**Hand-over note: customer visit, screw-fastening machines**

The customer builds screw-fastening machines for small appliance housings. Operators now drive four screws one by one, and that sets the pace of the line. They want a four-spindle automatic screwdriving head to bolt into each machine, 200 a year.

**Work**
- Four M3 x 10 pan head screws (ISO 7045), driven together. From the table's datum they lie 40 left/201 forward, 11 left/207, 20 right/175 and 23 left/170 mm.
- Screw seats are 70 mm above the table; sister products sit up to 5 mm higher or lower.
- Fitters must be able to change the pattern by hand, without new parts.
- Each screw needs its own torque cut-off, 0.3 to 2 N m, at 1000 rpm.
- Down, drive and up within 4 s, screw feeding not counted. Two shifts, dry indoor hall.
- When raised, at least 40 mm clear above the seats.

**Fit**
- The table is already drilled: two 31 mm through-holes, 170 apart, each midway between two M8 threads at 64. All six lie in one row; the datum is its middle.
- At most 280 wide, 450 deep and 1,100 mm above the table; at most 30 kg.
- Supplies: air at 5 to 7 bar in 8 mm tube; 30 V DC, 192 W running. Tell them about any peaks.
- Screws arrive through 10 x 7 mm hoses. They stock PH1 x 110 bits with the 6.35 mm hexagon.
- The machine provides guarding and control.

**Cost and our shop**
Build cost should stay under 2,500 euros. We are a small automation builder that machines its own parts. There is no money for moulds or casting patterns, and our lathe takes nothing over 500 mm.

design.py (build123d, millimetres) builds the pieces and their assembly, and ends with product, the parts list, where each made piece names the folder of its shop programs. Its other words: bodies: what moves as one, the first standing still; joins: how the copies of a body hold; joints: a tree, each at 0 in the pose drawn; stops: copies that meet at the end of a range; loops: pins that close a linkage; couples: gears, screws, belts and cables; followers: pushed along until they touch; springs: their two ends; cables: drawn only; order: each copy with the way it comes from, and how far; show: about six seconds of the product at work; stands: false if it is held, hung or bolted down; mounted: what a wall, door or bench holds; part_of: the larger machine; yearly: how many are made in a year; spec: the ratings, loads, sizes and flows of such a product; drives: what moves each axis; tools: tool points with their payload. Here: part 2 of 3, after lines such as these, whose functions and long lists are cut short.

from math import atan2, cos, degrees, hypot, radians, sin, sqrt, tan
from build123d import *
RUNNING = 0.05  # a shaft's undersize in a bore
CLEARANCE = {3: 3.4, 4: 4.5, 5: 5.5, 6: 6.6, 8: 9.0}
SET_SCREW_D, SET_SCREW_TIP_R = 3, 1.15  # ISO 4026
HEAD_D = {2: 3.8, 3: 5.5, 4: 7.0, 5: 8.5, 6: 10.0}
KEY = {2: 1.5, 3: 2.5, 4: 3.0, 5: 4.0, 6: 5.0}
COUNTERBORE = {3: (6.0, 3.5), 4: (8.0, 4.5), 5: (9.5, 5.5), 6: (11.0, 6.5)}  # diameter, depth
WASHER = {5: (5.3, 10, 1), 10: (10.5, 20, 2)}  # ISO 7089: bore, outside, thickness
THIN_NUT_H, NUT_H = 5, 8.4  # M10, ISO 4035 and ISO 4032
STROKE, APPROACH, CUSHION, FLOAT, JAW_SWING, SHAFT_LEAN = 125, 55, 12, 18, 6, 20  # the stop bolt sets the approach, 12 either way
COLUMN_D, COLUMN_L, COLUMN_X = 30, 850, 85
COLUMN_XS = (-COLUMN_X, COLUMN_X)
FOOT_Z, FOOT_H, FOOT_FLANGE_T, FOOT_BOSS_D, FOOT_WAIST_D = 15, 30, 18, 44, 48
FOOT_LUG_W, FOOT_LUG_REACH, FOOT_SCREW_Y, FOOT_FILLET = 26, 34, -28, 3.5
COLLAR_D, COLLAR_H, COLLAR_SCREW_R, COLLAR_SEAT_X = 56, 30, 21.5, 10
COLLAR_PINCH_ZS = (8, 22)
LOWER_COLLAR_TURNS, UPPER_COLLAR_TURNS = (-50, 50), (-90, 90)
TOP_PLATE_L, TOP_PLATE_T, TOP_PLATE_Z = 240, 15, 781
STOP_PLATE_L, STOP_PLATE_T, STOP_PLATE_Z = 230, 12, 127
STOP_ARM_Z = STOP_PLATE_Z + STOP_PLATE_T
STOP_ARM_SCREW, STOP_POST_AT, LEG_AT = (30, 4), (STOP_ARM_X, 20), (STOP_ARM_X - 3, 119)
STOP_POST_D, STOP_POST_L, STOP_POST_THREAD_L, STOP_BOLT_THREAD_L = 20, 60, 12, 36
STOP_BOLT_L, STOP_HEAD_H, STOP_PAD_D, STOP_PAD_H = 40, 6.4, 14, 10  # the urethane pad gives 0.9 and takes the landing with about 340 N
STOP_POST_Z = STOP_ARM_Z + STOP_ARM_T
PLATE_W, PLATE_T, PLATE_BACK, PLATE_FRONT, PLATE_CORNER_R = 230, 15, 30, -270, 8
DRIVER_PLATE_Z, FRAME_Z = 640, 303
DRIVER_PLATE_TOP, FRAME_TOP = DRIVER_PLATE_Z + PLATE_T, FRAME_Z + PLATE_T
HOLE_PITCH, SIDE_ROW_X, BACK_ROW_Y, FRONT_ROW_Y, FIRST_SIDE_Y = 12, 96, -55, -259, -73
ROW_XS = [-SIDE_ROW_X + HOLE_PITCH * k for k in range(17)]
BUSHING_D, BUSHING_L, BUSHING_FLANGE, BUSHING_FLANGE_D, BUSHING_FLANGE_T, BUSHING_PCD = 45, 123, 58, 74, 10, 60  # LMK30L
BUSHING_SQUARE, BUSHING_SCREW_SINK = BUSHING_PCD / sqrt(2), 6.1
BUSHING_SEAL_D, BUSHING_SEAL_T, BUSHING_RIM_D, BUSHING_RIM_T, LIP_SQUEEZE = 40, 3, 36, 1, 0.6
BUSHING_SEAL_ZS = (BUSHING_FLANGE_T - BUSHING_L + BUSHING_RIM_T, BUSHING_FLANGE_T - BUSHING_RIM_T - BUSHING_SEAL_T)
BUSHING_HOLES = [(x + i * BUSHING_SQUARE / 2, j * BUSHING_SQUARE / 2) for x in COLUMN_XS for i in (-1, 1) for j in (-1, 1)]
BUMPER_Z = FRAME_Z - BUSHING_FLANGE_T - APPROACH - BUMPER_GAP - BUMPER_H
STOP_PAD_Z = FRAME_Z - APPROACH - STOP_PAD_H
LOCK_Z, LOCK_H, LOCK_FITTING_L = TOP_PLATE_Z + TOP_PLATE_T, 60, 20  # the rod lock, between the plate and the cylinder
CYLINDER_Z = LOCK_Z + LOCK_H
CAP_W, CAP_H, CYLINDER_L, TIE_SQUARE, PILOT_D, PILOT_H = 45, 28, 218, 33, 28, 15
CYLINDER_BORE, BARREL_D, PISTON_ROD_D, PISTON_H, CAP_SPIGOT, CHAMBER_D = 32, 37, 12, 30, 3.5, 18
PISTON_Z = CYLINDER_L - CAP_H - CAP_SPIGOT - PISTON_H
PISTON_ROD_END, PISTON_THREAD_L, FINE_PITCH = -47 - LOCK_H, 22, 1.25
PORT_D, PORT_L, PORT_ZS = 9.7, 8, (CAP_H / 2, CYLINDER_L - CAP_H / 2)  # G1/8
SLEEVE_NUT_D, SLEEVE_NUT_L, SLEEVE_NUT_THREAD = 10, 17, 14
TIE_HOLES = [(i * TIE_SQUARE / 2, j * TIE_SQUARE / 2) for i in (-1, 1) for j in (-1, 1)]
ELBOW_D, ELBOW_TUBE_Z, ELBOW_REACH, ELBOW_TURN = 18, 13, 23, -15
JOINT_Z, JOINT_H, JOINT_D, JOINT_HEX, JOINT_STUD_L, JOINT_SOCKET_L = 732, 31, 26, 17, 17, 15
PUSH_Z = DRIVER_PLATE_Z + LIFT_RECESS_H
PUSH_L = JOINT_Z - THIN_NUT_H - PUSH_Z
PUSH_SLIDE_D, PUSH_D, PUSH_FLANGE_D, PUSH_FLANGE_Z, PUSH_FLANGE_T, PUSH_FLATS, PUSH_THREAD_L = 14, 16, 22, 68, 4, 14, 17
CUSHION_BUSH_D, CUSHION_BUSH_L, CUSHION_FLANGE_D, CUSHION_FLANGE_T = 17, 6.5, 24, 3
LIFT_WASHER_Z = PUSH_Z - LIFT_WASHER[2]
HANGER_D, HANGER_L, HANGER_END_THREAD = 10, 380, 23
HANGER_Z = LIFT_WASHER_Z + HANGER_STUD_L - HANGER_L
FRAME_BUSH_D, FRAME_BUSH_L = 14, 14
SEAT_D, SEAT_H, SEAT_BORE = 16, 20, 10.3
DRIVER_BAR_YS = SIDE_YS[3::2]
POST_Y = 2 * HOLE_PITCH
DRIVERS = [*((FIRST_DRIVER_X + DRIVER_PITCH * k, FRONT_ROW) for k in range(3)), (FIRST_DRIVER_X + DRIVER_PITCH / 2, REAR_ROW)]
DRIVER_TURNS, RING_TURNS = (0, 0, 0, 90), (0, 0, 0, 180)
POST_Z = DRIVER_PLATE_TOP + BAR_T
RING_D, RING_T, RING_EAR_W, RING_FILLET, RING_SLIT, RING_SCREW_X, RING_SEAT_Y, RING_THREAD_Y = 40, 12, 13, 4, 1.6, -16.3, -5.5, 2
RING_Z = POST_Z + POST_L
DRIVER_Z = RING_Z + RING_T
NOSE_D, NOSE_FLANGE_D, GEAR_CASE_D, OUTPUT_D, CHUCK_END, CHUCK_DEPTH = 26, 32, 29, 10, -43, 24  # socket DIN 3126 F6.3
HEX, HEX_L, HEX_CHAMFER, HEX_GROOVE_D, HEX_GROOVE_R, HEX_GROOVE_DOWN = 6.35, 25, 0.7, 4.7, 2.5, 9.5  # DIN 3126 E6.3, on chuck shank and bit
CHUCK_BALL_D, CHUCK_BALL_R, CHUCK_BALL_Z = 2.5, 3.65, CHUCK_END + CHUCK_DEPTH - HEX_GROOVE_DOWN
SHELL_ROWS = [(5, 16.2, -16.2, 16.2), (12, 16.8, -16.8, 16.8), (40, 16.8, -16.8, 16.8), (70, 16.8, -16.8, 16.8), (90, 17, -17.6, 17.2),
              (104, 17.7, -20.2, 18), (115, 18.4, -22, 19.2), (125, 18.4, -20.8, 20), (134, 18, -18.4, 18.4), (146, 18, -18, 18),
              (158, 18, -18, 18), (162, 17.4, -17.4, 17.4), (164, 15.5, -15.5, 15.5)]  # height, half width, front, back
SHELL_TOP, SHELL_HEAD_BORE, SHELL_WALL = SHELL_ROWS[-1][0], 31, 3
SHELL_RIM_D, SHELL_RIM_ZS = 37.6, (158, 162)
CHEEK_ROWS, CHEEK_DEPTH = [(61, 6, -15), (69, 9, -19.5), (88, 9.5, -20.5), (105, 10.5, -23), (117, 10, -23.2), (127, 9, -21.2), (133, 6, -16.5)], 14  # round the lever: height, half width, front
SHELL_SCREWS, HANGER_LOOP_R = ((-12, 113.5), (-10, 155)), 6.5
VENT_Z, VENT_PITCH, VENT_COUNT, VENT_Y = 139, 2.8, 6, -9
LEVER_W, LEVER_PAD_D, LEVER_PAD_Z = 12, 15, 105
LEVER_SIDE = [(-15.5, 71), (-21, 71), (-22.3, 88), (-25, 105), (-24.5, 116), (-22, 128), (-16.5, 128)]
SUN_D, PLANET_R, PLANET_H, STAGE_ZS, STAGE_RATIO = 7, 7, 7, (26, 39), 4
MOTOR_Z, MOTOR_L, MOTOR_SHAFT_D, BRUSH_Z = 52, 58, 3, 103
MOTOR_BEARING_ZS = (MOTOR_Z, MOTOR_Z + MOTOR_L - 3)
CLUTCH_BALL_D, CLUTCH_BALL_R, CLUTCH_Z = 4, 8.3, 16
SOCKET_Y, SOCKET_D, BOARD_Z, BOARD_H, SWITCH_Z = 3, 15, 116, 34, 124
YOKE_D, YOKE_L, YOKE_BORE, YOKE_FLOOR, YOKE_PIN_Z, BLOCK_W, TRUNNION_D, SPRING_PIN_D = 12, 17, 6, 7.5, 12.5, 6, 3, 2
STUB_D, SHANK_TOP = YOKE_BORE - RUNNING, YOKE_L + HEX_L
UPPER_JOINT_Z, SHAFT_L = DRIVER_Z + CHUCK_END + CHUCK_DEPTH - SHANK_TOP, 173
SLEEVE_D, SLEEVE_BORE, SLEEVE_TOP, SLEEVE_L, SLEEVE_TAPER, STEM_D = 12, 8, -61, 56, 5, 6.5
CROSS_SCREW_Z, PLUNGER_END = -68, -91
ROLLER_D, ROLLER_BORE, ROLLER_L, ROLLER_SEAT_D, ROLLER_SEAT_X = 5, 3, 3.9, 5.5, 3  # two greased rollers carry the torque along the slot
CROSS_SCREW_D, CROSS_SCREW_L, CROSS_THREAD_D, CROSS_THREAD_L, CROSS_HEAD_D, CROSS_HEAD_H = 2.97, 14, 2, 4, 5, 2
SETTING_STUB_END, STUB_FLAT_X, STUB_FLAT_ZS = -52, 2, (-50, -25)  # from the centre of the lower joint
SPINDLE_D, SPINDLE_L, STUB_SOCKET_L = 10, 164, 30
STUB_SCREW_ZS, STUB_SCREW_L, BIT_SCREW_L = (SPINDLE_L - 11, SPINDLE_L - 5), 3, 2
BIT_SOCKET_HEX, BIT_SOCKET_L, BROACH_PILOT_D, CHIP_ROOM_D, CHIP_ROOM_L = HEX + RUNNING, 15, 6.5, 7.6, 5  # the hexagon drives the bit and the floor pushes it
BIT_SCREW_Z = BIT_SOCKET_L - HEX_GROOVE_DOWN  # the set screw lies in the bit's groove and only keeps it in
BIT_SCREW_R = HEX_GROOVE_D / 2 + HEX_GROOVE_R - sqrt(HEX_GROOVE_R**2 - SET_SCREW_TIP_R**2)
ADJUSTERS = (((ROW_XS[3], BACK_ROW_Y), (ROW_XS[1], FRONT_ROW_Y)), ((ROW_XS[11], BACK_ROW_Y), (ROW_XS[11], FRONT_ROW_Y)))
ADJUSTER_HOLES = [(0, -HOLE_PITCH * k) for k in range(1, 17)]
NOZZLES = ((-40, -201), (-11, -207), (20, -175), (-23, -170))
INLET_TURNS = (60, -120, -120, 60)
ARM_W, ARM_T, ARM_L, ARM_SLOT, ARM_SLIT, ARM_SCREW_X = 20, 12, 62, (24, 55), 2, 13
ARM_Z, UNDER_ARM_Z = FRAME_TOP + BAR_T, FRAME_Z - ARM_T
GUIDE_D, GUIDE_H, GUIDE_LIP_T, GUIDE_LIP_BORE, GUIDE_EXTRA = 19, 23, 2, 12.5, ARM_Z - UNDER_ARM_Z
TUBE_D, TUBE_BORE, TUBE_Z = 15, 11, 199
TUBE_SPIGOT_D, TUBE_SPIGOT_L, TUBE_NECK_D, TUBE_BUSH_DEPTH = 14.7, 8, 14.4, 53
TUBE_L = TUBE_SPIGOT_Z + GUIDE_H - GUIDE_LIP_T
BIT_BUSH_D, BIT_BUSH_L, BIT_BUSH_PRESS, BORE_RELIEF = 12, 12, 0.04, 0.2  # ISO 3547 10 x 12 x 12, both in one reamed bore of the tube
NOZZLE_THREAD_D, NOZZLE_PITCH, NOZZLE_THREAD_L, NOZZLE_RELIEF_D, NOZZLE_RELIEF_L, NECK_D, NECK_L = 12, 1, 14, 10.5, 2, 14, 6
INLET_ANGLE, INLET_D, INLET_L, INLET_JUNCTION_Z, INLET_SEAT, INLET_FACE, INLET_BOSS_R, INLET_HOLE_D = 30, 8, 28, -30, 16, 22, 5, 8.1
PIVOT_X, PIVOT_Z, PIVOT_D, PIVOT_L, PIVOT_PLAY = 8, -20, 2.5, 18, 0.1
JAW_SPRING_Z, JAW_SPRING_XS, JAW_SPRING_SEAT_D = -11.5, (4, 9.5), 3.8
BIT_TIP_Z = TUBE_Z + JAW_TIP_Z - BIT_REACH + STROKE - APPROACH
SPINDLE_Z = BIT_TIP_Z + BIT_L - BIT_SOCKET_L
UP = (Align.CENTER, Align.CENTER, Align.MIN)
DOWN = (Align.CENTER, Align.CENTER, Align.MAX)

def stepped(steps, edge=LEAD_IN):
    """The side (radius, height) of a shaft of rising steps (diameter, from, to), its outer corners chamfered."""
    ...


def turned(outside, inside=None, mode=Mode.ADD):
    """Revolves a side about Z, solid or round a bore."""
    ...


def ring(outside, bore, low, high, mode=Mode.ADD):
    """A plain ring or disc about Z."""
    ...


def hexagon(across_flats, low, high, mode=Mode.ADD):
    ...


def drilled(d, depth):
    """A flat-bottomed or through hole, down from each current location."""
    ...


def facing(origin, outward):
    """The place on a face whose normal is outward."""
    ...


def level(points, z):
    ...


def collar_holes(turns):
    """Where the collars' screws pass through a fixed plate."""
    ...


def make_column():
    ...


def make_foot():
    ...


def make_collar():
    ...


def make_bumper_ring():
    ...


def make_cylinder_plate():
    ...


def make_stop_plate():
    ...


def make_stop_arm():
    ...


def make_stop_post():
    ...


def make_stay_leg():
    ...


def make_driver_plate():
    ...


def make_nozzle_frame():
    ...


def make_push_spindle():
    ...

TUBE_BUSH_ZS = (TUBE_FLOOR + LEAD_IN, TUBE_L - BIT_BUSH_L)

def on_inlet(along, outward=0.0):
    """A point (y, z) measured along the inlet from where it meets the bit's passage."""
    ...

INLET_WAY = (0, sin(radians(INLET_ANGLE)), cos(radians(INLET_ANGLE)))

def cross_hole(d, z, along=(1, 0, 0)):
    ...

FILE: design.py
# ---------------------------------------------------------------- bought: fasteners

def make_cap_screw(d, length):
    tip, crown = min(0.12 * d, 0.6), 0.09 * d
    with BuildPart() as screw:
        turned([(d / 2 - tip, -length), (d / 2, tip - length), (d / 2, 0), (HEAD_D[d] / 2, 0), (HEAD_D[d] / 2, d - crown), (HEAD_D[d] / 2 - crown, d)])
        hexagon(KEY[d], 0.45 * d, d, Mode.SUBTRACT)
    return screw.part


def make_shoulder_screw():
    end = -CROSS_SCREW_L - CROSS_THREAD_L
    with BuildPart() as screw:
        turned(stepped([(CROSS_THREAD_D, end, -CROSS_SCREW_L), (CROSS_SCREW_D, -CROSS_SCREW_L, 0), (CROSS_HEAD_D, 0, CROSS_HEAD_H)], 0.1))
        hexagon(2, 0.5, CROSS_HEAD_H, Mode.SUBTRACT)
    return screw.part


def make_set_screw(length):
    r = SET_SCREW_D / 2
    with BuildPart() as screw:
        turned([(SET_SCREW_TIP_R, -length), (r, r - SET_SCREW_TIP_R - length), (r, 0)])
        hexagon(1.5, -0.4 * length, 0, Mode.SUBTRACT)
    return screw.part


def make_nut(d, across_flats, height):
    flat, corner = across_flats / 2, 0.6 * across_flats
    bevel = (corner - flat) * tan(radians(30))
    with BuildPart() as nut:
        hexagon(across_flats, 0, height)
        turned([(flat, 0), (corner, bevel), (corner, height - bevel), (flat, height)], [(d / 2, 0), (d / 2, height)], Mode.INTERSECT)
    return nut.part


def make_lock_nut():
    with BuildPart() as nut:
        add(make_nut(CROSS_THREAD_D, 4, 1.6))
        turned([(1.9, 1.6), (1.6, 2.2)], [(CROSS_THREAD_D / 2, 1.6), (CROSS_THREAD_D / 2, 2.2)])
    return nut.part


def make_ring(bore, outside, height):
    """A washer, plain bush or small bearing."""
    with BuildPart() as part:
        ring(outside, bore, 0, height)
    return part.part


def make_lip_seal(shaft, outside, height):
    """Drawn as moulded, with its lip inside the shaft that spreads it."""
    with BuildPart() as seal:
        turned([(outside / 2, 0), (outside / 2, height)], [(shaft / 2 + 1, 0), (shaft / 2 - LIP_SQUEEZE, height / 3), (shaft / 2 - LIP_SQUEEZE, 2 * height / 3), (shaft / 2 + 1, height)])
    return seal.part


def make_dowel_pin():
    with BuildPart() as pin:
        turned(stepped([(PIVOT_D, 0, PIVOT_L)], 0.2))
    return pin.part


def make_spring_pin():
    with BuildPart() as pin:
        turned(stepped([(SPRING_PIN_D, -YOKE_D / 2, YOKE_D / 2)], 0.2), [(0.6, -YOKE_D / 2), (0.6, YOKE_D / 2)])  # 2.25 when free; drawn as fitted
    return pin.part


def make_ball(d):
    with BuildPart() as ball:
        Sphere(d / 2)
    return ball.part


# ---------------------------------------------------------------- bought: bushing and joints

def make_linear_bushing():
    """The flange's seat is at z = 0 and the body points down."""
    end = BUSHING_FLANGE_T - BUSHING_L
    with BuildPart() as bushing:
        with BuildSketch():
            Rectangle(BUSHING_FLANGE, BUSHING_FLANGE)
            Circle(BUSHING_FLANGE_D / 2, mode=Mode.INTERSECT)
        extrude(amount=BUSHING_FLANGE_T)
        turned([((BUSHING_D - 0.02) / 2 - 1, end), ((BUSHING_D - 0.02) / 2, end + 1), ((BUSHING_D - 0.02) / 2, 0)])
        ring(COLUMN_D + RUNNING, 0, end, BUSHING_FLANGE_T, Mode.SUBTRACT)
        for low in BUSHING_SEAL_ZS:
            ring(BUSHING_SEAL_D, 0, low, low + BUSHING_SEAL_T, Mode.SUBTRACT)
            ring(BUSHING_RIM_D, 0, low - BUSHING_RIM_T, low + BUSHING_SEAL_T + BUSHING_RIM_T, Mode.SUBTRACT)
        with Locations((0, 0, BUSHING_FLANGE_T)), GridLocations(BUSHING_SQUARE, BUSHING_SQUARE, 2, 2):
            drilled(CLEARANCE[6], BUSHING_FLANGE_T)
            drilled(COUNTERBORE[6][0], BUSHING_SCREW_SINK)
    return bushing.part


def make_joint_yoke():
    """The trunnions lie along X at the origin and the hub points up."""
    with BuildPart() as yoke:
        with BuildSketch(Plane.YZ):
            Circle(BLOCK_W / 2)
            Rectangle(BLOCK_W, YOKE_L, align=(Align.CENTER, Align.MIN))
            with Locations((0, YOKE_FLOOR - 1)):
                Rectangle(YOKE_D, YOKE_L, align=(Align.CENTER, Align.MIN))
        extrude(amount=YOKE_D / 2, both=True)
        turned(stepped([(YOKE_D, -YOKE_D, YOKE_L)], 0.3), mode=Mode.INTERSECT)
        Box(BLOCK_W + 0.1, YOKE_D, 2 * (YOKE_FLOOR - 1), mode=Mode.SUBTRACT)
        ring(YOKE_BORE, 0, YOKE_FLOOR, YOKE_L, Mode.SUBTRACT)
        cross_hole(TRUNNION_D + RUNNING, 0)
        cross_hole(SPRING_PIN_D, YOKE_PIN_Z)
    return yoke.part


def make_joint_cross():
    with BuildPart() as cross:
        Box(BLOCK_W, BLOCK_W, BLOCK_W - 1)
        Cylinder(TRUNNION_D / 2, YOKE_D - 0.4, rotation=(90, 0, 0))
        Cylinder(TRUNNION_D / 2, YOKE_D - 0.4, rotation=(0, 90, 0))
    return cross.part


def make_floating_joint():
    with BuildPart() as joint:  # its stud swivels and floats; drawn as one solid
        hexagon(JOINT_HEX, 0, JOINT_H)
        turned(stepped([(JOINT_D, 5, JOINT_H - 5)], 2))
        turned(stepped([(10, -JOINT_STUD_L, 1)], 0.8))
        ring(10, 0, JOINT_H - JOINT_SOCKET_L, JOINT_H, Mode.SUBTRACT)
    return joint.part


# ---------------------------------------------------------------- bought: air cylinder, from its mounting face upward

def cylinder_cap(low, port_z):
    with BuildSketch(Plane.XY.offset(low)) as section:
        RectangleRounded(CAP_W, CAP_W, 4)
        with Locations(*TIE_HOLES):
            Circle(3, mode=Mode.SUBTRACT)
    extrude(section.sketch, CAP_H)
    with Locations(*level(TIE_HOLES, SLEEVE_NUT_L), *level(TIE_HOLES, CYLINDER_L)):
        drilled(SLEEVE_NUT_D, SLEEVE_NUT_L)
    with Locations(facing((0, -CAP_W / 2, port_z), (0, -1, 0))):
        drilled(PORT_D, PORT_L)
        drilled(5, CAP_W / 2)
    with Locations(facing((0, CAP_W / 2, port_z), (0, 1, 0))):  # cushion needle
        drilled(5, 10)


def make_front_cap():
    with BuildPart() as cap:
        cylinder_cap(0, PORT_ZS[0])
        turned(stepped([(PILOT_D - RUNNING, -PILOT_H, 1)]))
        ring(CYLINDER_BORE, 0, CAP_H, CAP_H + CAP_SPIGOT)
        turned([(10, -PILOT_H), (10, 5 - PILOT_H), (7.5, 5 - PILOT_H), (7.5, 9), (CHAMBER_D / 2, 9), (CHAMBER_D / 2, CAP_H + CAP_SPIGOT)], mode=Mode.SUBTRACT)
    return cap.part


def make_rear_cap():
    low = CYLINDER_L - CAP_H
    with BuildPart() as cap:
        cylinder_cap(low, PORT_ZS[1])
        ring(CYLINDER_BORE, 0, low - CAP_SPIGOT, low)
        ring(CHAMBER_D, 0, low - CAP_SPIGOT, CYLINDER_L - 9, Mode.SUBTRACT)
    return cap.part


def make_tie_rod():
    with BuildPart() as rod:
        turned(stepped([(SLEEVE_NUT_D, 0, SLEEVE_NUT_L), (6, SLEEVE_NUT_L, CYLINDER_L - SLEEVE_NUT_L), (SLEEVE_NUT_D, CYLINDER_L - SLEEVE_NUT_L, CYLINDER_L)], 0.3))
        with Locations((0, 0, SLEEVE_NUT_THREAD), (0, 0, CYLINDER_L)):
            drilled(6, SLEEVE_NUT_THREAD)
    return rod.part


def make_cushion_needle():
    with BuildPart() as needle:
        ring(5, 0, -9, -1)
        Box(0.8, 5, 4, mode=Mode.SUBTRACT)
    return needle.part


def make_piston_rod():
    shoulder = PISTON_ROD_END + PISTON_THREAD_L
    with BuildPart() as rod:
        turned(stepped([(10, PISTON_ROD_END, shoulder), (PISTON_ROD_D, shoulder, PISTON_Z + PISTON_H + 14)]))
        with Locations((0, 0, shoulder + 4)), GridLocations(12, 0, 2, 1):
            Box(2, PISTON_ROD_D, 6, mode=Mode.SUBTRACT)
    return rod.part


PISTON_GROOVES = ((2, 5), (9, 4), (15, 6), (23, 5))  # seal, magnet, wear band, seal: from, width
GROOVE_D, O_RING_CORD = 25, 4


def make_piston():
    with BuildPart() as piston:
        ring(CHAMBER_D - 2, PISTON_ROD_D, -14, PISTON_H + 14)  # cushion sleeves
        ring(CYLINDER_BORE - 0.6, PISTON_ROD_D, 0, PISTON_H)
        for low, width in PISTON_GROOVES:
            ring(CYLINDER_BORE, GROOVE_D, low, low + width, Mode.SUBTRACT)
    return piston.part


def make_piston_seal():
    with BuildPart() as seal:
        with Locations((0, 0, PISTON_GROOVES[0][1] / 2)):
            Torus((GROOVE_D + O_RING_CORD) / 2, O_RING_CORD / 2)
    return seal.part


def make_rod_lock():
    with BuildPart() as lock:  # its spring, piston and clamping jaws are drawn as one solid with the housing
        with BuildSketch():
            RectangleRounded(CAP_W, CAP_W, 4)
        extrude(amount=LOCK_H)
        turned(stepped([(PILOT_D - RUNNING, -PILOT_H, 1)]))
        with Locations((0, 0, LOCK_H)):
            drilled(PILOT_D, PILOT_H + 1)
            drilled(PISTON_ROD_D + RUNNING, LOCK_H + PILOT_H)
        with Locations(*level(TIE_HOLES, LOCK_H)):
            drilled(CLEARANCE[6], LOCK_H)
        with Locations(facing((0, CAP_W / 2, LOCK_H / 2), (0, 1, 0))):
            drilled(PORT_D, PORT_L)
            drilled(5, PORT_L + 4)
    return lock.part


def make_lock_fitting():
    with BuildPart() as fitting:
        turned(stepped([(PORT_D, 1 - PORT_L, 0), (13, 0, LOCK_FITTING_L)]))
        hexagon(14, 0, 5)
        ring(4, 0, -PORT_L, 5, Mode.SUBTRACT)
        ring(8, 0, 4, LOCK_FITTING_L + 1, Mode.SUBTRACT)  # push-in socket for 8 mm tube
    return fitting.part


def make_elbow_stem():
    with BuildPart() as stem:
        turned(stepped([(PORT_D, 1 - PORT_L, 0), (11, 0, 22), (5, 22, 28), (11, 28, 34)]))
        hexagon(14, 0, 5)
        hexagon(10, 22, 25)
        ring(4, 0, -PORT_L, ELBOW_TUBE_Z + 2, Mode.SUBTRACT)
        cross_hole(3.5, ELBOW_TUBE_Z)
        with Locations((0, 0, 34)):
            Box(1.2, 12, 3, mode=Mode.SUBTRACT)
    return stem.part


def make_elbow_body():
    with BuildPart() as body:
        turned(stepped([(ELBOW_D, 5, 21)], 1))
        with Locations(facing((0, 0, ELBOW_TUBE_Z), (-1, 0, 0))):
            Cylinder(7, ELBOW_REACH - 3, align=DOWN)
            Cylinder(5.5, ELBOW_REACH, align=DOWN)
            drilled(4, ELBOW_REACH)
        with Locations(facing((ELBOW_REACH, 0, ELBOW_TUBE_Z), (1, 0, 0))):  # push-in socket for 8 mm tube
            Cylinder(7, 1.5, align=DOWN)
            drilled(8, 14)
        ring(11, 0, 0, 22, Mode.SUBTRACT)
    return body.part


# ---------------------------------------------------------------- bought: electric screwdriver

def lever_body():
    with BuildPart() as lever:
        with BuildSketch(Plane.YZ):
            with BuildLine():
                Spline(*LEVER_SIDE[1:-1])
                Polyline(*LEVER_SIDE[-2:], *LEVER_SIDE[:2])
            make_face()
        extrude(amount=LEVER_PAD_D / 2, both=True)
        with BuildSketch(Plane.XZ):
            with Locations((0, (LEVER_SIDE[0][1] + LEVER_SIDE[-1][1]) / 2)):
                RectangleRounded(LEVER_W, LEVER_SIDE[-1][1] - LEVER_SIDE[0][1] - 0.2, 2.5)
            with Locations((0, LEVER_PAD_Z)):
                Circle(LEVER_PAD_D / 2 - 0.1)
        extrude(amount=NOSE_FLANGE_D, mode=Mode.INTERSECT)
    return lever.part


def make_driver_lever():
    return lever_body()


def make_driver_shell(side):
    """One half of the shell; side is -1 for the half that takes the screws' heads."""
    head_z = MOTOR_Z + MOTOR_L
    with BuildPart() as shell:
        for z, half, front, back in SHELL_ROWS:
            with BuildSketch(Plane.XY.offset(z)):
                with Locations((0, (front + back) / 2)):
                    Ellipse(half, (back - front) / 2 + 0.01)
        loft()
        for z, half, front in CHEEK_ROWS:
            with BuildSketch(Plane.XY.offset(z)):
                with Locations((0, front + CHEEK_DEPTH / 2)):
                    Ellipse(half, CHEEK_DEPTH / 2)
        loft()
        turned(stepped([(SHELL_RIM_D, *SHELL_RIM_ZS)], 0.6))
        with Locations(facing((0, 25, BRUSH_Z), (0, 1, 0))):  # brush boss
            Cylinder(7, 12, align=DOWN)
            drilled(8, 14)
        with BuildSketch(Plane.YZ):  # guard of the reversing switch
            Polygon((16, SWITCH_Z - 14), (26, SWITCH_Z - 3), (26, SWITCH_Z + 3), (16, SWITCH_Z + 12), align=None)
        extrude(amount=5, both=True)
        with Locations(facing((0, -10, SHELL_TOP), (1, 0, 0))):  # the hanger's eye
            Cylinder(4.5, 5)
        turned([(GEAR_CASE_D / 2, 0), (GEAR_CASE_D / 2, head_z), (SHELL_HEAD_BORE / 2, head_z), (SHELL_HEAD_BORE / 2, SHELL_TOP - SHELL_WALL - 1),
                (SHELL_HEAD_BORE / 2 - 2, SHELL_TOP - SHELL_WALL)], mode=Mode.SUBTRACT)
        with Locations(*[facing((0, y, z), (-1, 0, 0)) for y, z in SHELL_SCREWS]):
            Cylinder(3, 20)
            Cylinder(1, 14, mode=Mode.SUBTRACT)
            with Locations((0, 0, 5)):
                Cylinder(2.1, 20, align=UP, mode=Mode.SUBTRACT)
        with Locations(facing((0, -10, SHELL_TOP + 2), (1, 0, 0))):
            Cylinder(1.2, 12, mode=Mode.SUBTRACT)
        with Locations((0, SOCKET_Y, SHELL_TOP + 1)):
            drilled(SOCKET_D - 3, 6)
        with Locations((0, 20, SWITCH_Z)):
            Box(5, 14, 9, mode=Mode.SUBTRACT)
        with BuildSketch(Plane.YZ):
            with Locations((VENT_Y, VENT_Z)), GridLocations(0, VENT_PITCH, 1, VENT_COUNT):
                SlotOverall(6, 1.3)
            with Locations((-12, 13), (-3, 9)):  # pegs' holes at the nose
                Circle(0.9)
        extrude(amount=NOSE_FLANGE_D, both=True, mode=Mode.SUBTRACT)
        add(lever_body(), mode=Mode.SUBTRACT)
        Box(100, 100, 400, align=(Align.MAX if side < 0 else Align.MIN, Align.CENTER, Align.CENTER), mode=Mode.INTERSECT)
    return max(shell.solids(), key=lambda solid: solid.volume)


def make_driver_nose():
    with BuildPart() as nose:
        turned([(9, -22), (9, -RING_T), ((NOSE_D - 0.02) / 2, -RING_T), ((NOSE_D - 0.02) / 2, 0), (NOSE_FLANGE_D / 2, 0), (NOSE_FLANGE_D / 2, 5),
                (GEAR_CASE_D / 2, 5), (GEAR_CASE_D / 2, MOTOR_Z)],
               [((OUTPUT_D + RUNNING) / 2, -22), ((OUTPUT_D + RUNNING) / 2, -9), (11, -9), (11, CLUTCH_Z + CLUTCH_BALL_D), (12.5, CLUTCH_Z + CLUTCH_BALL_D), (12.5, MOTOR_Z)])
    return nose.part


def make_torque_nut():
    with BuildPart() as nut:
        turned(stepped([(24, -29, -RING_T - 0.5)], 1), [(7.5, -29), (7.5, -22), (9, -22), (9, -RING_T - 0.5)])
        with PolarLocations(12.3, 18), Locations((0, 0, -14)):
            drilled(1.6, 15)
    return nut.part


def make_clutch_spring():
    wire, low, high = 2.5, -9, CLUTCH_Z - 2
    with BuildPart() as spring:
        with BuildLine() as path:
            Helix((high - low - wire) / 4, high - low - wire, 8.5, (0, 0, low + wire / 2))
        with BuildSketch(Plane(path.line @ 0, z_dir=path.line % 0)):
            Circle(wire / 2)
        sweep(is_frenet=True)
    return spring.part


def make_ring_gear():
    """The clutch balls run on its underside."""
    low = CLUTCH_Z + CLUTCH_BALL_D  # no gear in the driver has its teeth drawn
    with BuildPart() as gear:
        turned([(12.5, low), (12.5, MOTOR_Z)], [(5.2, low), (5.2, low + 2), (PLANET_R + SUN_D / 2 + 0.1, low + 2), (PLANET_R + SUN_D / 2 + 0.1, MOTOR_Z)])
    return gear.part


def carrier(stage_z):
    ring(20, 0, stage_z - 3.5, stage_z)
    with Locations((0, 0, stage_z)), PolarLocations(PLANET_R, 3):
        Cylinder(1.25, PLANET_H + 1, align=UP)


def make_driver_output():
    with BuildPart() as output:
        ring(OUTPUT_D, 0, CHUCK_END, STAGE_ZS[0] - 1)
        carrier(STAGE_ZS[0])
        hexagon(HEX + 0.1, CHUCK_END, CHUCK_END + CHUCK_DEPTH, Mode.SUBTRACT)
        with Locations((0, 0, CHUCK_BALL_Z)), PolarLocations(OUTPUT_D / 2, 3, 90), Locations(Rot(Y=90)):
            drilled(CHUCK_BALL_D + RUNNING, 3)
    return output.part


def make_chuck_sleeve():
    with BuildPart() as sleeve:
        turned(stepped([(14, CHUCK_END, CHUCK_BALL_Z + 3)]))
        ring(OUTPUT_D, 0, CHUCK_END, 0, Mode.SUBTRACT)
        ring(12, 0, CHUCK_BALL_Z - 5, CHUCK_BALL_Z - 2, Mode.SUBTRACT)  # lets the balls out when it is pushed up
    return sleeve.part


def make_middle_carrier():
    with BuildPart() as middle:
        carrier(STAGE_ZS[1])
        ring(SUN_D - 0.2, 0, STAGE_ZS[0] + 0.05, STAGE_ZS[1] - 1)
    return middle.part


def make_motor_stator():
    top = MOTOR_Z + MOTOR_L
    with BuildPart() as stator:
        turned([(GEAR_CASE_D / 2, MOTOR_Z), (GEAR_CASE_D / 2, top)],
               [(4, MOTOR_Z), (4, MOTOR_Z + 3), (13, MOTOR_Z + 3), (13, MOTOR_Z + 9), (9.5, MOTOR_Z + 9), (9.5, BRUSH_Z - 8), (13, BRUSH_Z - 8), (13, top - 3), (4, top - 3), (4, top)])
        with Locations((0, 0, BRUSH_Z)), GridLocations(0, 18, 1, 2):  # brushes
            Box(4, 9.6, 4)
    return stator.part


def make_motor_rotor():
    with BuildPart() as rotor:
        ring(MOTOR_SHAFT_D - 0.04, 0, STAGE_ZS[1] + 1, MOTOR_Z + MOTOR_L)
        ring(SUN_D - 0.2, 0, STAGE_ZS[1] + 0.05, STAGE_ZS[1] + PLANET_H)
        turned(stepped([(6, MOTOR_Z + 3.05, MOTOR_Z + 5), (15, MOTOR_Z + 5, MOTOR_Z + 10), (18, MOTOR_Z + 10, BRUSH_Z - 9), (15, BRUSH_Z - 9, BRUSH_Z - 4),
                        (8, BRUSH_Z - 4, MOTOR_Z + MOTOR_L - 3.05)]))
    return rotor.part


def make_driver_board():
    """Start relay, brake transistor and capacitor on their laminate; the opto-couplers of the signals are left out"""
    with BuildPart() as board:
        with Locations((0, 4, BOARD_Z)):
            Box(1.6, 20, BOARD_H, align=UP)
        with Locations((4.8, 4, BOARD_Z + 17)):
            Box(8, 10, 14, align=UP)
        with Locations((-2.8, 2, BOARD_Z + 20)):
            Box(4, 10, 9, align=UP)
        with Locations(facing((-0.8, 1, BOARD_Z + 9), (-1, 0, 0))):
            Cylinder(3, 9, align=UP)
    return board.part


def make_reversing_switch():
    with BuildPart() as switch:
        with Locations((0, 14, SWITCH_Z)):
            Box(5, 7, 9, align=(Align.CENTER, Align.MIN, Align.CENTER))
            Box(3, 11.5, 3, align=(Align.CENTER, Align.MIN, Align.MIN))
    return switch.part


def make_start_switch():
    with BuildPart() as switch:
        with Locations((0, -6, SWITCH_Z)):
            Box(6, 7, 13, align=(Align.CENTER, Align.MAX, Align.CENTER))
            Box(2, 9.4, 2, align=(Align.CENTER, Align.MAX, Align.CENTER))
    return switch.part


def make_driver_socket():
    with BuildPart() as socket:
        turned(stepped([(SOCKET_D - 3, -8, 0), (SOCKET_D, 0, 4.5)]))
        ring(10, 0, -2, 5, Mode.SUBTRACT)
        with Locations((0, 0, -2)), PolarLocations(2.8, 5):
            Cylinder(0.5, 5, align=UP)
        with Locations((0, 5, -2)):  # key
            Box(1.5, 2, 6, align=UP)
    return socket.part


def make_hanger_loop():
    with BuildPart() as loop:
        Torus(HANGER_LOOP_R, 0.6)
    return loop.part


# ---------------------------------------------------------------- where the copies stand

PLACES, BODIES = {}, {"stand": []}
FLIP = Rot(180, 0, 0)
THIRDS = [Rot(Z=120 * k) for k in range(3)]
X, Y, Z = Vector(1, 0, 0), Vector(0, 1, 0), Vector(0, 0, 1)


def copies(piece, body, *places):
    """Records copies of a piece on a body and gives their names."""
    first = len(PLACES.setdefault(piece, []))
    PLACES[piece] += places
    names = [f"{piece}-{first + k + 1}" for k in range(len(places))]
    BODIES.setdefault(body, []).extend(names)
    return names


def placed(piece, shape):
    return [place * shape for place in PLACES[piece]]


def at(points, z, turn=Pos()):
    return [Pos(x, y, z) * turn for x, y in points]


def way(place, direction=Z):
    """A direction of a place, in the product's frame."""
    return (place * Pos(direction)).position - place.position


def put(names, toward=Z, travel=30, **more):
    return {"put": list(names), "from": toward, "travel": travel, **more}


def group(name, steps, toward=Z, travel=30, **more):
    return [{"group": name, "steps": steps}, put(["@" + name], toward, travel, **more)]


def each(piece, body, places, travel=30):
    """Copies that go in one by one, each along its own axis."""
    return [put(copies(piece, body, place), way(place), travel) for place in places]


COLUMNS = [(x, 0) for x in COLUMN_XS]
ORDER, JOINS, JOINTS, STOPS, LOOPS, COUPLES, FOLLOWERS, SPRINGS, CABLES, DRIVES, TOOLS = ([] for _ in range(11))


def collars(places):
    """The steps that slide two collars on and clamp them. The columns centre them; only then is their plate screwed to them."""
    names = copies("Collar", "stand", *places)
    JOINS.extend([name, f"Column-{k}", "clamp"] for k, name in enumerate(names, 1))
    pinches = [place * facing((COLLAR_SEAT_X, -COLLAR_SCREW_R, z), X) for place in places for z in COLLAR_PINCH_ZS]
    return [put(names, Z, COLUMN_L - places[0].position.Z + COLLAR_H + 10), *each("Collar pinch screw", "stand", pinches)]


def bushings(body, z, turn):
    """The steps that fit two sealed ball bushings to a plate whose face is at z."""
    places, side, steps = at(COLUMNS, z, turn), way(turn), []
    for place in places:
        seals = [place * Pos(Z=low) for low in BUSHING_SEAL_ZS]
        steps.append(put(copies("Linear bushing", body, place) + copies("Bushing seal", body, *seals), side, BUSHING_L))
    screws = at(BUSHING_HOLES, z + side.Z * (BUSHING_FLANGE_T - BUSHING_SCREW_SINK), turn)
    return [*steps, put(copies("Bushing screw", body, *screws), side)]


def bolted(piece, body, points, z, turn=Pos()):
    """The steps for M5 screws with their washers on a face at z."""
    side = way(turn)
    return [put(copies("M5 washer", body, *at(points, z, turn)), side), put(copies(piece, body, *at(points, z + side.Z * WASHER[5][2], turn)), side)]


# Feet, columns, stop plate
ORDER += [put(copies("Foot", "stand", *at(COLUMNS, FOOT_Z))), put(copies("Column", "stand", *at(COLUMNS, 0)), Z, 60),
          *each("Foot screw", "stand", [facing((x + FOOT_LUG_W / 2, FOOT_SCREW_Y, FOOT_Z + FOOT_FLANGE_T / 2), X) for x in COLUMN_XS])]
JOINS += [[f"Foot-{k}", f"Column-{k}", "clamp"] for k in (1, 2)]
stop_bolt = copies("Stop bolt", "stand", Pos(*STOP_POST_AT, STOP_PAD_Z - STOP_HEAD_H)) + copies("Stop pad", "stand", Pos(*STOP_POST_AT, STOP_PAD_Z))
ORDER += group("stop", [
    put(copies("Stop plate", "stand", Pos(Z=STOP_PLATE_Z))),
    put(copies("Stop arm", "stand", Pos(Z=STOP_ARM_Z))),
    put(copies("Stop arm screw", "stand", Pos(*STOP_ARM_SCREW, STOP_POST_Z - COUNTERBORE[5][1]))),
    put(copies("Stop post", "stand", Pos(*STOP_POST_AT, STOP_POST_Z))),
    put(copies("Stop post screw", "stand", Pos(*STOP_POST_AT, STOP_PLATE_Z + COUNTERBORE[6][1]) * FLIP), -Z, 45),
    *group("stop bolt", [put(stop_bolt), put(copies("Stop nut", "stand", Pos(*STOP_POST_AT, STOP_POST_Z + STOP_POST_L)), -Z, STOP_BOLT_L)], Z, STOP_BOLT_L),
    put(copies("Stay leg", "stand", Pos(*LEG_AT, FOOT_Z)), -Z),
    put(copies("Leg screw", "stand", Pos(*LEG_AT, STOP_POST_Z)), Z, 40)], Z, COLUMN_L)
ORDER += [*collars([Pos(x, 0, STOP_ARM_Z) * Rot(Z=turn) for x, turn in zip(COLUMN_XS, LOWER_COLLAR_TURNS)]),
          put(copies("Lower collar screw", "stand", *at(collar_holes(LOWER_COLLAR_TURNS), STOP_PLATE_Z + COUNTERBORE[5][1], FLIP)), -Z),
          put(copies("Bumper ring", "stand", *at(COLUMNS, BUMPER_Z)), Z, COLUMN_L - BUMPER_Z + 10)]
JOINS += [["Stop pad-1", "Stop bolt-1", "glue"], *([f"Bumper ring-{k}", f"Column-{k}", "press"] for k in (1, 2))]

ADJUSTER_PLACES = [Pos(*back, FRAME_TOP) * Rot(Z=degrees(atan2(front[0] - back[0], back[1] - front[1]))) for back, front in ADJUSTERS]
ORDER += group("nozzle frame", [
    put(copies("Nozzle frame", "nozzle carriage", Pos(Z=FRAME_Z))),
    *bushings("nozzle carriage", FRAME_Z, FLIP),
    put(copies("Frame bush", "nozzle carriage", Pos(Z=FRAME_TOP - FRAME_BUSH_L))),
    put(copies("Adjuster bar", "nozzle carriage", *ADJUSTER_PLACES)),
    *bolted("Bar screw", "nozzle carriage", [end for bar in ADJUSTERS for end in bar], ARM_Z)], Z, COLUMN_L - FRAME_Z + 30)
JOINS += [["Frame bush-1", "Nozzle frame-1", "press"]]


def adjuster_hole(bar, hole):
    return tuple((ADJUSTER_PLACES[bar] * Pos(*ADJUSTER_HOLES[hole])).position)[:2]


ARM_SCREWS = (adjuster_hole(0, 11), (ROW_XS[7], FRONT_ROW_Y), adjuster_hole(1, 13), adjuster_hole(0, 9))
BIT_BUSH_ZS = [TUBE_Z + z for z in TUBE_BUSH_ZS]
UNDER_FRAME = (False, True, False, False)
TURNED_OVER = (False, False, False, True)  # so that every pinch screw faces open space

def nozzle(n):
    """The steps that build nozzle n with its guide and arm, and bolt it to the frame."""
    body, (x, y), screw, under = "nozzle carriage", NOZZLES[n - 1], ARM_SCREWS[n - 1], UNDER_FRAME[n - 1]
    tube_place = Pos(x, y, TUBE_Z) * Rot(Z=INLET_TURNS[n - 1])
    arm_place = Pos(x, y, UNDER_ARM_Z if under else ARM_Z) * Rot(Z=degrees(atan2(screw[1] - y, screw[0] - x)))
    if TURNED_OVER[n - 1]:
        arm_place *= Pos(Z=ARM_T) * FLIP
    inlet_place = tube_place * facing((0, *on_inlet(INLET_SEAT)), INLET_WAY)
    tube, arm, core, inlet = (copies(piece, body, place) for piece, place in
                              (("Guide tube", tube_place), ("Guide arm", arm_place), ("Nozzle body", tube_place), ("Inlet tube", inlet_place)))
    sleeve = copies("Long guide sleeve" if under else "Guide sleeve", body, Pos(x, y, ARM_Z + ARM_T))
    low, high = copies("Bit bush", body, *[Pos(x, y, z) for z in BIT_BUSH_ZS])
    JOINS.extend([[low, *tube, "press"], [high, *tube, "press"], [*sleeve, *tube, "press"], [*arm, *tube, "clamp"], [*inlet, *core, "solder"]])
    head = [put(core), put(inlet, way(inlet_place), 12)]
    for side, place in (("a", tube_place), ("b", tube_place * Rot(Z=180))):
        name, outward, along = f"jaw {n}{side}", way(place, X), way(place, Y)
        seats = [(place * Pos(seat_x, 0, JAW_SPRING_Z)).position for seat_x in JAW_SPRING_XS]
        spring = copies("Jaw spring", body, facing(seats[0], outward))
        jaw = copies("Jaw", name, place)
        pin = copies("Jaw pin", body, place * facing((PIVOT_X, -PIVOT_L / 2, PIVOT_Z), Y))
        head += [put(spring, outward, 10), put(jaw, outward, 12), put(pin, along, PIVOT_L + 1)]
        JOINS.append([*pin, *core, "press"])
        JOINTS.append({"name": name, "type": "hinge", "on": body, "moves": name, "at": (place * Pos(PIVOT_X, 0, PIVOT_Z)).position, "axis": -along, "range": [0, JAW_SWING]})
        STOPS.append({"joint": name, "at": 0, "between": [*jaw, *core]})
        FOLLOWERS.append({"joint": name, "between": [*jaw, f"Bit-{n}"], "toward": -1})
        SPRINGS.append({"copy": spring[0], "from": [body, seats[0]], "to": [name, seats[1]]})
    steps = [put(tube), put([low], Z, TUBE_BUSH_DEPTH + 5), put([high], Z, 15), put(sleeve, Z, GUIDE_EXTRA + GUIDE_H), put(arm, -Z, TUBE_L),
             *each("Arm pinch screw", body, [arm_place * facing((ARM_SCREW_X, ARM_W / 2 - COUNTERBORE[4][1], ARM_T / 2), Y)]),
             *group(f"nozzle {n}", head, -Z, NOZZLE_THREAD_L + 6)]
    fitted = group(f"guide {n}", steps, -Z, 80) if under else [{"group": f"guide {n}", "steps": steps},
                                                              {"put": [f"@guide {n}"], "path": [(0, 0, 20), (-10 - x, 0, 0), (0, 0, 200)]}]
    return fitted + (bolted("Arm screw", body, [screw], UNDER_ARM_Z, FLIP) if under else bolted("Arm screw", body, [screw], ARM_Z + ARM_T))


NOZZLE_STEPS = {n: nozzle(n) for n in (1, 2, 3, 4)}
ORDER += [step for n in (3, 1, 4, 2) for step in NOZZLE_STEPS[n]]

# Driver plate on the central rod
CUSHION_SEAT_Z, LONG_SEAT_Z = DRIVER_PLATE_TOP + CUSHION_FLANGE_T, FRAME_TOP + SEAT_H
ORDER += [put(copies("Spring seat", "nozzle carriage", Pos(Z=FRAME_TOP)))]
ORDER += group("driver plate", [
    put(copies("Driver plate", "driver carriage", Pos(Z=DRIVER_PLATE_Z))),
    *bushings("driver carriage", DRIVER_PLATE_TOP, Pos()),
    put(copies("Cushion bush", "driver carriage", Pos(Z=DRIVER_PLATE_TOP))),
    put(copies("Cushion spring", "driver carriage", Pos(Z=CUSHION_SEAT_Z))),
    put(copies("Push spindle", "rod", Pos(Z=PUSH_Z)), Z, PUSH_L),
    *group("hanger", [put(copies("Hanger rod", "rod", Pos(Z=HANGER_Z))), put(copies("Lift washer", "rod", Pos(Z=LIFT_WASHER_Z)))], -Z),
    put(copies("Long spring", "rod", Pos(Z=LONG_SEAT_Z)), -Z, HANGER_L)], Z, COLUMN_L - HANGER_Z)
HANGER_WASHER_Z = FRAME_Z - WASHER[10][2]
ORDER += [put(copies("M10 washer", "rod", Pos(Z=HANGER_WASHER_Z)), -Z),
          put(copies("Hanger nut", "rod", Pos(Z=HANGER_WASHER_Z - NUT_H)), -Z),
          put(copies("Lift nut", "rod", Pos(Z=HANGER_WASHER_Z - NUT_H - THIN_NUT_H)), -Z)]
JOINS += [["Cushion bush-1", "Driver plate-1", "press"]]

# Cylinder on its plate
BASE, PISTON = Pos(Z=CYLINDER_Z), Pos(Z=CYLINDER_Z + PISTON_Z)
ORDER += collars([Pos(x, 0, TOP_PLATE_Z) * Rot(Z=turn) * Rot(Y=180) for x, turn in zip(COLUMN_XS, UPPER_COLLAR_TURNS)])
cylinder = [
    *copies("Front cap", "stand", BASE), *copies("Rear cap", "stand", BASE), *copies("Barrel", "stand", BASE * Pos(Z=CAP_H)),
    *copies("Tie rod", "stand", *at(TIE_HOLES, CYLINDER_Z)),
    *copies("Cushion needle", "stand", *[BASE * facing((0, CAP_W / 2, z), Y) for z in PORT_ZS]),
    *copies("Rod bearing", "stand", BASE * Pos(Z=5 - PILOT_H)), *copies("Rod wiper", "stand", BASE * Pos(Z=-PILOT_H)),
    *copies("Piston rod", "rod", BASE), *copies("Piston", "rod", PISTON),
    *copies("Piston seal", "rod", *[PISTON * Pos(Z=PISTON_GROOVES[k][0]) for k in (0, 3)]),
    *copies("Piston magnet", "rod", PISTON * Pos(Z=PISTON_GROOVES[1][0])), *copies("Wear band", "rod", PISTON * Pos(Z=PISTON_GROOVES[2][0]))]
ELBOW_PLACES = [Plane((0, -CAP_W / 2, CYLINDER_Z + z), x_dir=X, z_dir=-Y).location * Rot(Z=ELBOW_TURN) for z in PORT_ZS]
ORDER += group("cylinder", [
    put(copies("Cylinder plate", "stand", Pos(Z=TOP_PLATE_Z))),
    put(copies("Rod lock", "stand", Pos(Z=LOCK_Z))),
    put(cylinder, Z, LOCK_H + 60),
    put(copies("Cylinder screw", "stand", *at(TIE_HOLES, TOP_PLATE_Z + COUNTERBORE[6][1], FLIP)), -Z, 90),
    put(copies("Lock fitting", "stand", facing((0, CAP_W / 2, LOCK_Z + LOCK_H / 2), Y)), Y, 12),
    *[put(copies("Elbow stem", "stand", place) + copies("Elbow body", "stand", place), -Y, 12) for place in ELBOW_PLACES],
    put(copies("Rod nut", "rod", Pos(Z=JOINT_Z + JOINT_H)), -Z),
    put(copies("Floating joint", "rod", Pos(Z=JOINT_Z)), -Z),
    put(copies("Rod nut", "rod", Pos(Z=JOINT_Z - THIN_NUT_H)), -Z)], Z, 150)
ORDER += [put(copies("Upper collar screw", "stand", *at(collar_holes(UPPER_COLLAR_TURNS), LOCK_Z - COUNTERBORE[5][1])))]
JOINS += [["Rod bearing-1", "Front cap-1", "press"], ["Rod wiper-1", "Front cap-1", "press"]]

JOINTS[:0] = [
    {"name": "stroke", "type": "slide", "on": "stand", "moves": "rod", "at": (0, 0, CYLINDER_Z), "axis": Z, "range": [-STROKE, 0]},
    {"name": "cushion", "type": "slide", "on": "rod", "moves": "driver carriage", "at": (0, 0, DRIVER_PLATE_TOP), "axis": Z, "range": [0, CUSHION], "after": {"stroke": -STROKE}},
    {"name": "approach", "type": "slide", "on": "stand", "moves": "nozzle carriage", "at": (0, 0, FRAME_TOP), "axis": Z, "range": [-APPROACH, 0]}]
STOPS += [{"joint": "stroke", "at": 0, "between": ["Piston-1", "Rear cap-1"]}, {"joint": "stroke", "at": -STROKE, "between": ["Piston-1", "Front cap-1"]},
          {"joint": "cushion", "at": 0, "between": ["Driver plate-1", "Lift washer-1"]}, {"joint": "cushion", "at": CUSHION, "between": ["Cushion bush-1", "Push spindle-1"]},
          {"joint": "approach", "at": -APPROACH, "between": ["Nozzle frame-1", "Stop pad-1"]}]
FOLLOWERS[:0] = [{"joint": "approach", "between": ["Nozzle frame-1", "M10 washer-1", "Stop pad-1"], "toward": -1},
                 {"joint": "cushion", "between": ["Driver plate-1", "Lift washer-1"], "toward": -1}]
SPRINGS += [{"copy": "Cushion spring-1", "from": ["driver carriage", (0, 0, CUSHION_SEAT_Z)], "to": ["rod", (0, 0, PUSH_Z + PUSH_FLANGE_Z)]},
            {"copy": "Long spring-1", "from": ["nozzle carriage", (0, 0, LONG_SEAT_Z)], "to": ["rod", (0, 0, LIFT_WASHER_Z)]}]
DRIVES += [{"joint": "stroke", "by": ["Barrel-1", "Piston-1"], "rated": 345, "peak": 483, "speed": 200, "brake": True}]  # the pull at 0.5 and 0.7 MPa


def shaft_frames(n):
    """The places of the upper joint on the chuck, of the leaning shaft, and of the lower joint on the bit spindle."""
    top, lean = Vector(*DRIVERS[n - 1], UPPER_JOINT_Z), Vector(*NOZZLES[n - 1]) - Vector(*DRIVERS[n - 1])
    bottom = top + lean - Z * sqrt(SHAFT_L**2 - lean.length**2)
    return Plane(top, lean, Z).location, Plane(top, Z.cross(lean), top - bottom).location, Plane(bottom, lean, Z).location


def universal_joint(bodies, upper, cross, lower):
    return copies("Driving yoke", bodies[0], upper) + copies("Joint cross", bodies[1], cross) + copies("Driven yoke", bodies[2], lower * FLIP)


def pinned(body, place, z, shaft, yoke):
    pin = copies("Spring pin", body, place * facing((0, 0, z), X))
    JOINS.extend([[*pin, *shaft, "press"], [*pin, yoke, "press"]])
    return put(pin, -way(place, X), YOKE_D + 0.5)


def jointed_shaft(n):
    """The steps that drop spindle n into its guide, pin its shaft together on the bench and plug that into the chuck; the spindle is then raised on the stub and set."""
    top, shaft, bottom = shaft_frames(n)
    chuck, upper_cross, plunger_body, sleeve_body, lower_cross, bit_body = (f"{name} {n}" for name in ("chuck", "upper cross", "plunger", "sleeve", "lower cross", "bit"))
    upper = universal_joint((chuck, upper_cross, plunger_body), top, top, shaft)
    lower = universal_joint((sleeve_body, lower_cross, bit_body), shaft * Pos(Z=-SHAFT_L), bottom, bottom)
    along, across, lean = way(shaft), way(shaft, X), way(top, X)
    socket = Plane((*NOZZLES[n - 1], SPINDLE_Z), lean.cross(Z), Z).location  # its screws face the stub's flat
    shank, plunger = copies("Chuck shank", chuck, top), copies("Plunger", plunger_body, shaft)
    sleeve, stub = copies("Shaft sleeve", sleeve_body, shaft), copies("Setting stub", bit_body, bottom)
    spring = copies("Shaft spring", sleeve_body, shaft * Pos(Z=SLEEVE_TOP))
    roller_x = (ROLLER_SEAT_X + CROSS_SCREW_L / 2 - ROLLER_L) / 2
    rollers = copies("Float roller", plunger_body, *[shaft * facing((side * roller_x, 0, CROSS_SCREW_Z), side * X) for side in (1, -1)])
    spindle, bit = copies("Bit spindle", bit_body, socket), copies("Bit", bit_body, socket * Pos(Z=BIT_SOCKET_L))
    keeper = copies("Bit screw", bit_body, socket * facing((0, BIT_SCREW_R + BIT_SCREW_L, BIT_SCREW_Z), Y))
    steps = [put(stub), put(lower, Z, 15), pinned(bit_body, bottom, -YOKE_PIN_Z, stub, lower[2]),
             put(sleeve, along, 15), pinned(sleeve_body, shaft, YOKE_PIN_Z - SHAFT_L, sleeve, lower[0]),
             put(plunger, along, 40), put(rollers[:1], across, 8), put(rollers[1:], -across, 8),
             *each("Cross screw", plunger_body, [shaft * facing((CROSS_SCREW_L / 2, 0, CROSS_SCREW_Z), X)], 20),
             *each("Cross nut", plunger_body, [shaft * facing((-CROSS_SCREW_L / 2, 0, CROSS_SCREW_Z), -X)], 10),
             put(spring, along, 60), put(upper, along, 15), pinned(plunger_body, shaft, -YOKE_PIN_Z, plunger, upper[2]),
             put(shank, Z, 15), pinned(chuck, top, YOKE_PIN_Z, shank, upper[0])]
    tilt = degrees(atan2(-along.dot(lean), along.Z))
    hinge = {"type": "hinge", "range": [-SHAFT_LEAN, SHAFT_LEAN]}  # the most that a shaft is set to; a bare joint bends further
    JOINTS.extend([
        {"name": f"spindle {n}", "type": "hinge", "on": "driver carriage", "moves": chuck, "at": (*DRIVERS[n - 1], DRIVER_Z), "axis": -Z},
        {**hinge, "name": f"upper roll {n}", "on": chuck, "moves": upper_cross, "at": top.position, "axis": lean},
        {**hinge, "name": f"upper tilt {n}", "on": upper_cross, "moves": plunger_body, "at": top.position, "axis": across, "range": [tilt - SHAFT_LEAN, tilt + SHAFT_LEAN]},
        {"name": f"float {n}", "type": "slide", "on": plunger_body, "moves": sleeve_body, "at": (shaft * Pos(Z=CROSS_SCREW_Z)).position, "axis": along,
         "range": [0, FLOAT], "after": {"stroke": -STROKE}},
        {**hinge, "name": f"lower tilt {n}", "on": sleeve_body, "moves": lower_cross, "at": bottom.position, "axis": across, "range": [-tilt - SHAFT_LEAN, SHAFT_LEAN - tilt]},
        {**hinge, "name": f"lower roll {n}", "on": lower_cross, "moves": bit_body, "at": bottom.position, "axis": lean}])
    LOOPS.extend({"type": "slot", "between": ["nozzle carriage", bit_body], "at": (*NOZZLES[n - 1], z + BIT_BUSH_L / 2), "axis": lean, "along": Z}
                 for z in BIT_BUSH_ZS)
    FOLLOWERS.append({"joint": f"float {n}", "between": [*sleeve, rollers[0]], "toward": -1})
    STOPS.extend({"joint": f"float {n}", "at": end, "between": [*sleeve, *other]} for end, other in ((0, rollers[:1]), (FLOAT, plunger)))
    SPRINGS.append({"copy": spring[0], "from": [sleeve_body, (shaft * Pos(Z=SLEEVE_TOP)).position], "to": [plunger_body, (shaft * Pos(Z=-YOKE_L)).position]})
    TOOLS.append({"on": f"Bit-{n}", "at": (*NOZZLES[n - 1], BIT_TIP_Z), "payload_kg": 0.001})  # one screw
    side, unplugged = X if NOZZLES[n - 1][0] > 0 else -X, CHUCK_DEPTH + 2
    aside = {**{f"Chuck ball-{3 * n - 2 + k}": way(top * third, Y) * 0.9 for k, third in enumerate(THIRDS)}, f"Chuck sleeve-{n}": Z * 3.5,
             **{name: -Z * (unplugged + STUB_SOCKET_L - 3) for name in spindle + bit + keeper}}
    return [{"group": f"spindle {n}", "steps": [put(spindle), put(bit, -Z), put(keeper, lean, 8)]},
            {"put": [f"@spindle {n}"], "path": [Z * (TUBE_Z + TUBE_L + 6 - BIT_TIP_Z), side * PLATE_W]},
            {"group": f"shaft {n}", "steps": steps},
            {"put": [f"@shaft {n}"], "path": [-Z * unplugged, side * YOKE_D, -Z * (UPPER_JOINT_Z + SHANK_TOP - CHUCK_DEPTH - DRIVER_PLATE_Z), side * PLATE_W], "aside": aside},
            *each("Stub screw", bit_body, [socket * facing((0, STUB_FLAT_X + STUB_SCREW_L, z), Y) for z in STUB_SCREW_ZS], 8)]


def driver(n):
    """The steps that clamp driver n in its ring."""
    case, chuck, middle, rotor = "driver carriage", f"chuck {n}", f"carrier {n}", f"rotor {n}"
    top = shaft_frames(n)[0]
    place, turning = Pos(*DRIVERS[n - 1], DRIVER_Z) * Rot(Z=DRIVER_TURNS[n - 1]), top * Pos(Z=DRIVER_Z - UPPER_JOINT_Z)
    ring_place = Pos(*DRIVERS[n - 1], RING_Z) * Rot(Z=RING_TURNS[n - 1])
    balls, collet = copies("Chuck ball", chuck, *[turning * third * Pos(0, CHUCK_BALL_R, CHUCK_BALL_Z) for third in THIRDS]), copies("Chuck sleeve", chuck, turning)
    unit = [name for piece in ("Driver shell left", "Driver shell right", "Driver lever", "Driver nose", "Torque nut", "Clutch spring", "Ring gear", "Motor stator",
                               "Driver board", "Reversing switch", "Start switch") for name in copies(piece, case, place)]
    unit += [*copies("Driver socket", case, place * Pos(0, SOCKET_Y, SHELL_TOP)),
             *copies("Hanger loop", case, place * Pos(0, -10, SHELL_TOP + 2) * Rot(X=10) * Pos(Y=-HANGER_LOOP_R)),
             *copies("Shell screw", case, *[place * facing((-5, y, z), -X) for y, z in SHELL_SCREWS]),
             *copies("Clutch washer", case, place * Pos(Z=CLUTCH_Z - 2)),
             *copies("Clutch ball", case, *[place * third * Pos(CLUTCH_BALL_R, 0, CLUTCH_Z + CLUTCH_BALL_D / 2) for third in THIRDS]),
             *copies("Motor bearing", case, *[place * Pos(Z=z) for z in MOTOR_BEARING_ZS]),
             *copies("Driver output", chuck, turning), *balls, *collet, *copies("Middle carrier", middle, turning), *copies("Motor rotor", rotor, turning),
             *[name for body, z in zip((chuck, middle), STAGE_ZS) for name in copies("Planet", body, *[turning * third * Pos(PLANET_R, 0, z) for third in THIRDS])]]
    clamp = copies("Clamp ring", case, ring_place)
    JOINS.append([*clamp, f"Driver nose-{n}", "clamp"])
    JOINTS.extend({"name": body, "type": "hinge", "on": case, "moves": body, "at": (*DRIVERS[n - 1], DRIVER_Z + z), "axis": -Z}
                  for body, z in ((middle, STAGE_ZS[1]), (rotor, MOTOR_Z)))
    COUPLES.extend([{"follows": middle, "drive": f"spindle {n}", "ratio": STAGE_RATIO, "between": [f"Middle carrier-{n}", f"Driver output-{n}"], "unit": True},
                    {"follows": rotor, "drive": middle, "ratio": STAGE_RATIO, "between": [f"Motor rotor-{n}", f"Middle carrier-{n}"], "unit": True}])
    DRIVES.append({"joint": f"spindle {n}", "by": [f"Motor stator-{n}", f"Motor rotor-{n}"], "rated": 0.3, "peak": 2.0, "speed": 6000, "brake": False})  # the peak is the clutch's
    CABLES.extend({"d": d, "finish": colour, "through": [[case, (place * Pos(*point)).position] for point in points]}
                  for d, leads in ((1.2, DRIVER_LEADS), (0.8, SIGNAL_LEADS)) for colour, points in leads)
    return [put(clamp),
            put(copies("Ring screw", case, *[ring_place * Pos(0, side * POST_Y, RING_T - COUNTERBORE[4][1]) for side in (-1, 1)]), Z, 25),
            put(unit, Z, 80),
            *each("Ring pinch screw", case, [ring_place * facing((RING_SCREW_X, RING_SEAT_Y, RING_T / 2), -Y)], 20)]


# Supply: the host gives each driver 30 V DC through a slow 4 A fuse and its own cord to the keyed socket: 1.6 A running, 10 A as the clutch trips.
# Each motor: socket, two leads to the board (start relay and short-circuit brake), two leads to the brushes.
# The lever's switch has two leads to the board, and the reversing switch sits on the board's edge.
# Signals, 24 V 10 mA, on the socket's other three pins, a lead from each to the board: remote start (it pulls the relay in place of the lever), torque reached, common.
# The cords, with slack for the stroke, are the host's; so are the two reed switches that it clips to a tie rod to read the piston's magnet.
# Air: 0.5 to 0.7 MPa from the host's 5/2 valve to the two meter-out elbows, and through a valve of its own to the rod lock.
# The host guards the moving plates. Its stop button cuts the 30 V and releases the valve, which lifts the head; without air the rod lock holds it.
DRIVER_LEADS = [
    *[(colour, [(side * 3, SOCKET_Y, SHELL_TOP - 8), (side * 3, SOCKET_Y + 1, SHELL_TOP - 11), (side * 2.4, SOCKET_Y + 4, BOARD_Z + BOARD_H - 0.5), (side * 0.8, SOCKET_Y + 8, BOARD_Z + BOARD_H - 2)])
      for side, colour in ((1, "red rubber"), (-1, "black rubber"))],
    *[(colour, [(side * 0.8, 11, BOARD_Z + 4), (side * 4.5, 10, BOARD_Z + 1), (side * 6, 9, MOTOR_Z + MOTOR_L)]) for side, colour in ((1, "red rubber"), (-1, "black rubber"))],
    *[("blue rubber", [(side * 2, -6, SWITCH_Z - 4), (side * 2, -4, SWITCH_Z - 5), (side * 0.8, -2, SWITCH_Z - 6)]) for side in (1, -1)]]
SIGNAL_LEADS = [(colour, [(x, SOCKET_Y + y, SHELL_TOP - 8), (x / 2, SOCKET_Y + 1.3 * y, SHELL_TOP - 11), (0, SOCKET_Y + 1.6 * y, BOARD_Z + BOARD_H)])
                for colour, x, y in (("yellow rubber", 0, 2.8), ("green rubber", 1, -0.8), ("white rubber", -1, -3))]

SHAFTS = {n: jointed_shaft(n) for n in (1, 2, 3, 4)}
for bar_y in DRIVER_BAR_YS:
    posts = [(x, bar_y) for x, y in DRIVERS if abs(y - bar_y) == POST_Y]
    ORDER += group(f"bar at {-bar_y}", [put(copies("Driver bar", "driver carriage", Pos(0, bar_y, DRIVER_PLATE_TOP))),
                                        put(copies("Driver post", "driver carriage", *at(posts, POST_Z))),
                                        *bolted("Post screw", "driver carriage", posts, DRIVER_PLATE_TOP, FLIP)], Z, 60)
    ORDER += bolted("Bar screw", "driver carriage", [(side * SIDE_ROW_X, bar_y) for side in (-1, 1)], POST_Z)
ORDER += [step for n in (1, 2, 3, 4) for step in driver(n)]
ORDER += [step for n in (4, 2, 1, 3) for step in SHAFTS[n]]

if __name__ == "__main__":
    assembly = Compound(children=[
        *placed("Column", make_column()),  # Column
        *placed("Foot", make_foot()),  # Foot
        *placed("Collar", make_collar()),  # Collar
        *placed("Bumper ring", make_bumper_ring()),  # Bumper ring
        *placed("Cylinder plate", make_cylinder_plate()),  # Cylinder plate
        *placed("Stop plate", make_stop_plate()),  # Stop plate
        *placed("Stop arm", make_stop_arm()),  # Stop arm
        *placed("Stop post", make_stop_post()),  # Stop post
        *placed("Stay leg", make_stay_leg()),  # Stay leg
        *placed("Driver plate", make_driver_plate()),  # Driver plate
        *placed("Nozzle frame", make_nozzle_frame()),  # Nozzle frame
        *placed("Push spindle", make_push_spindle()),  # Push spindle
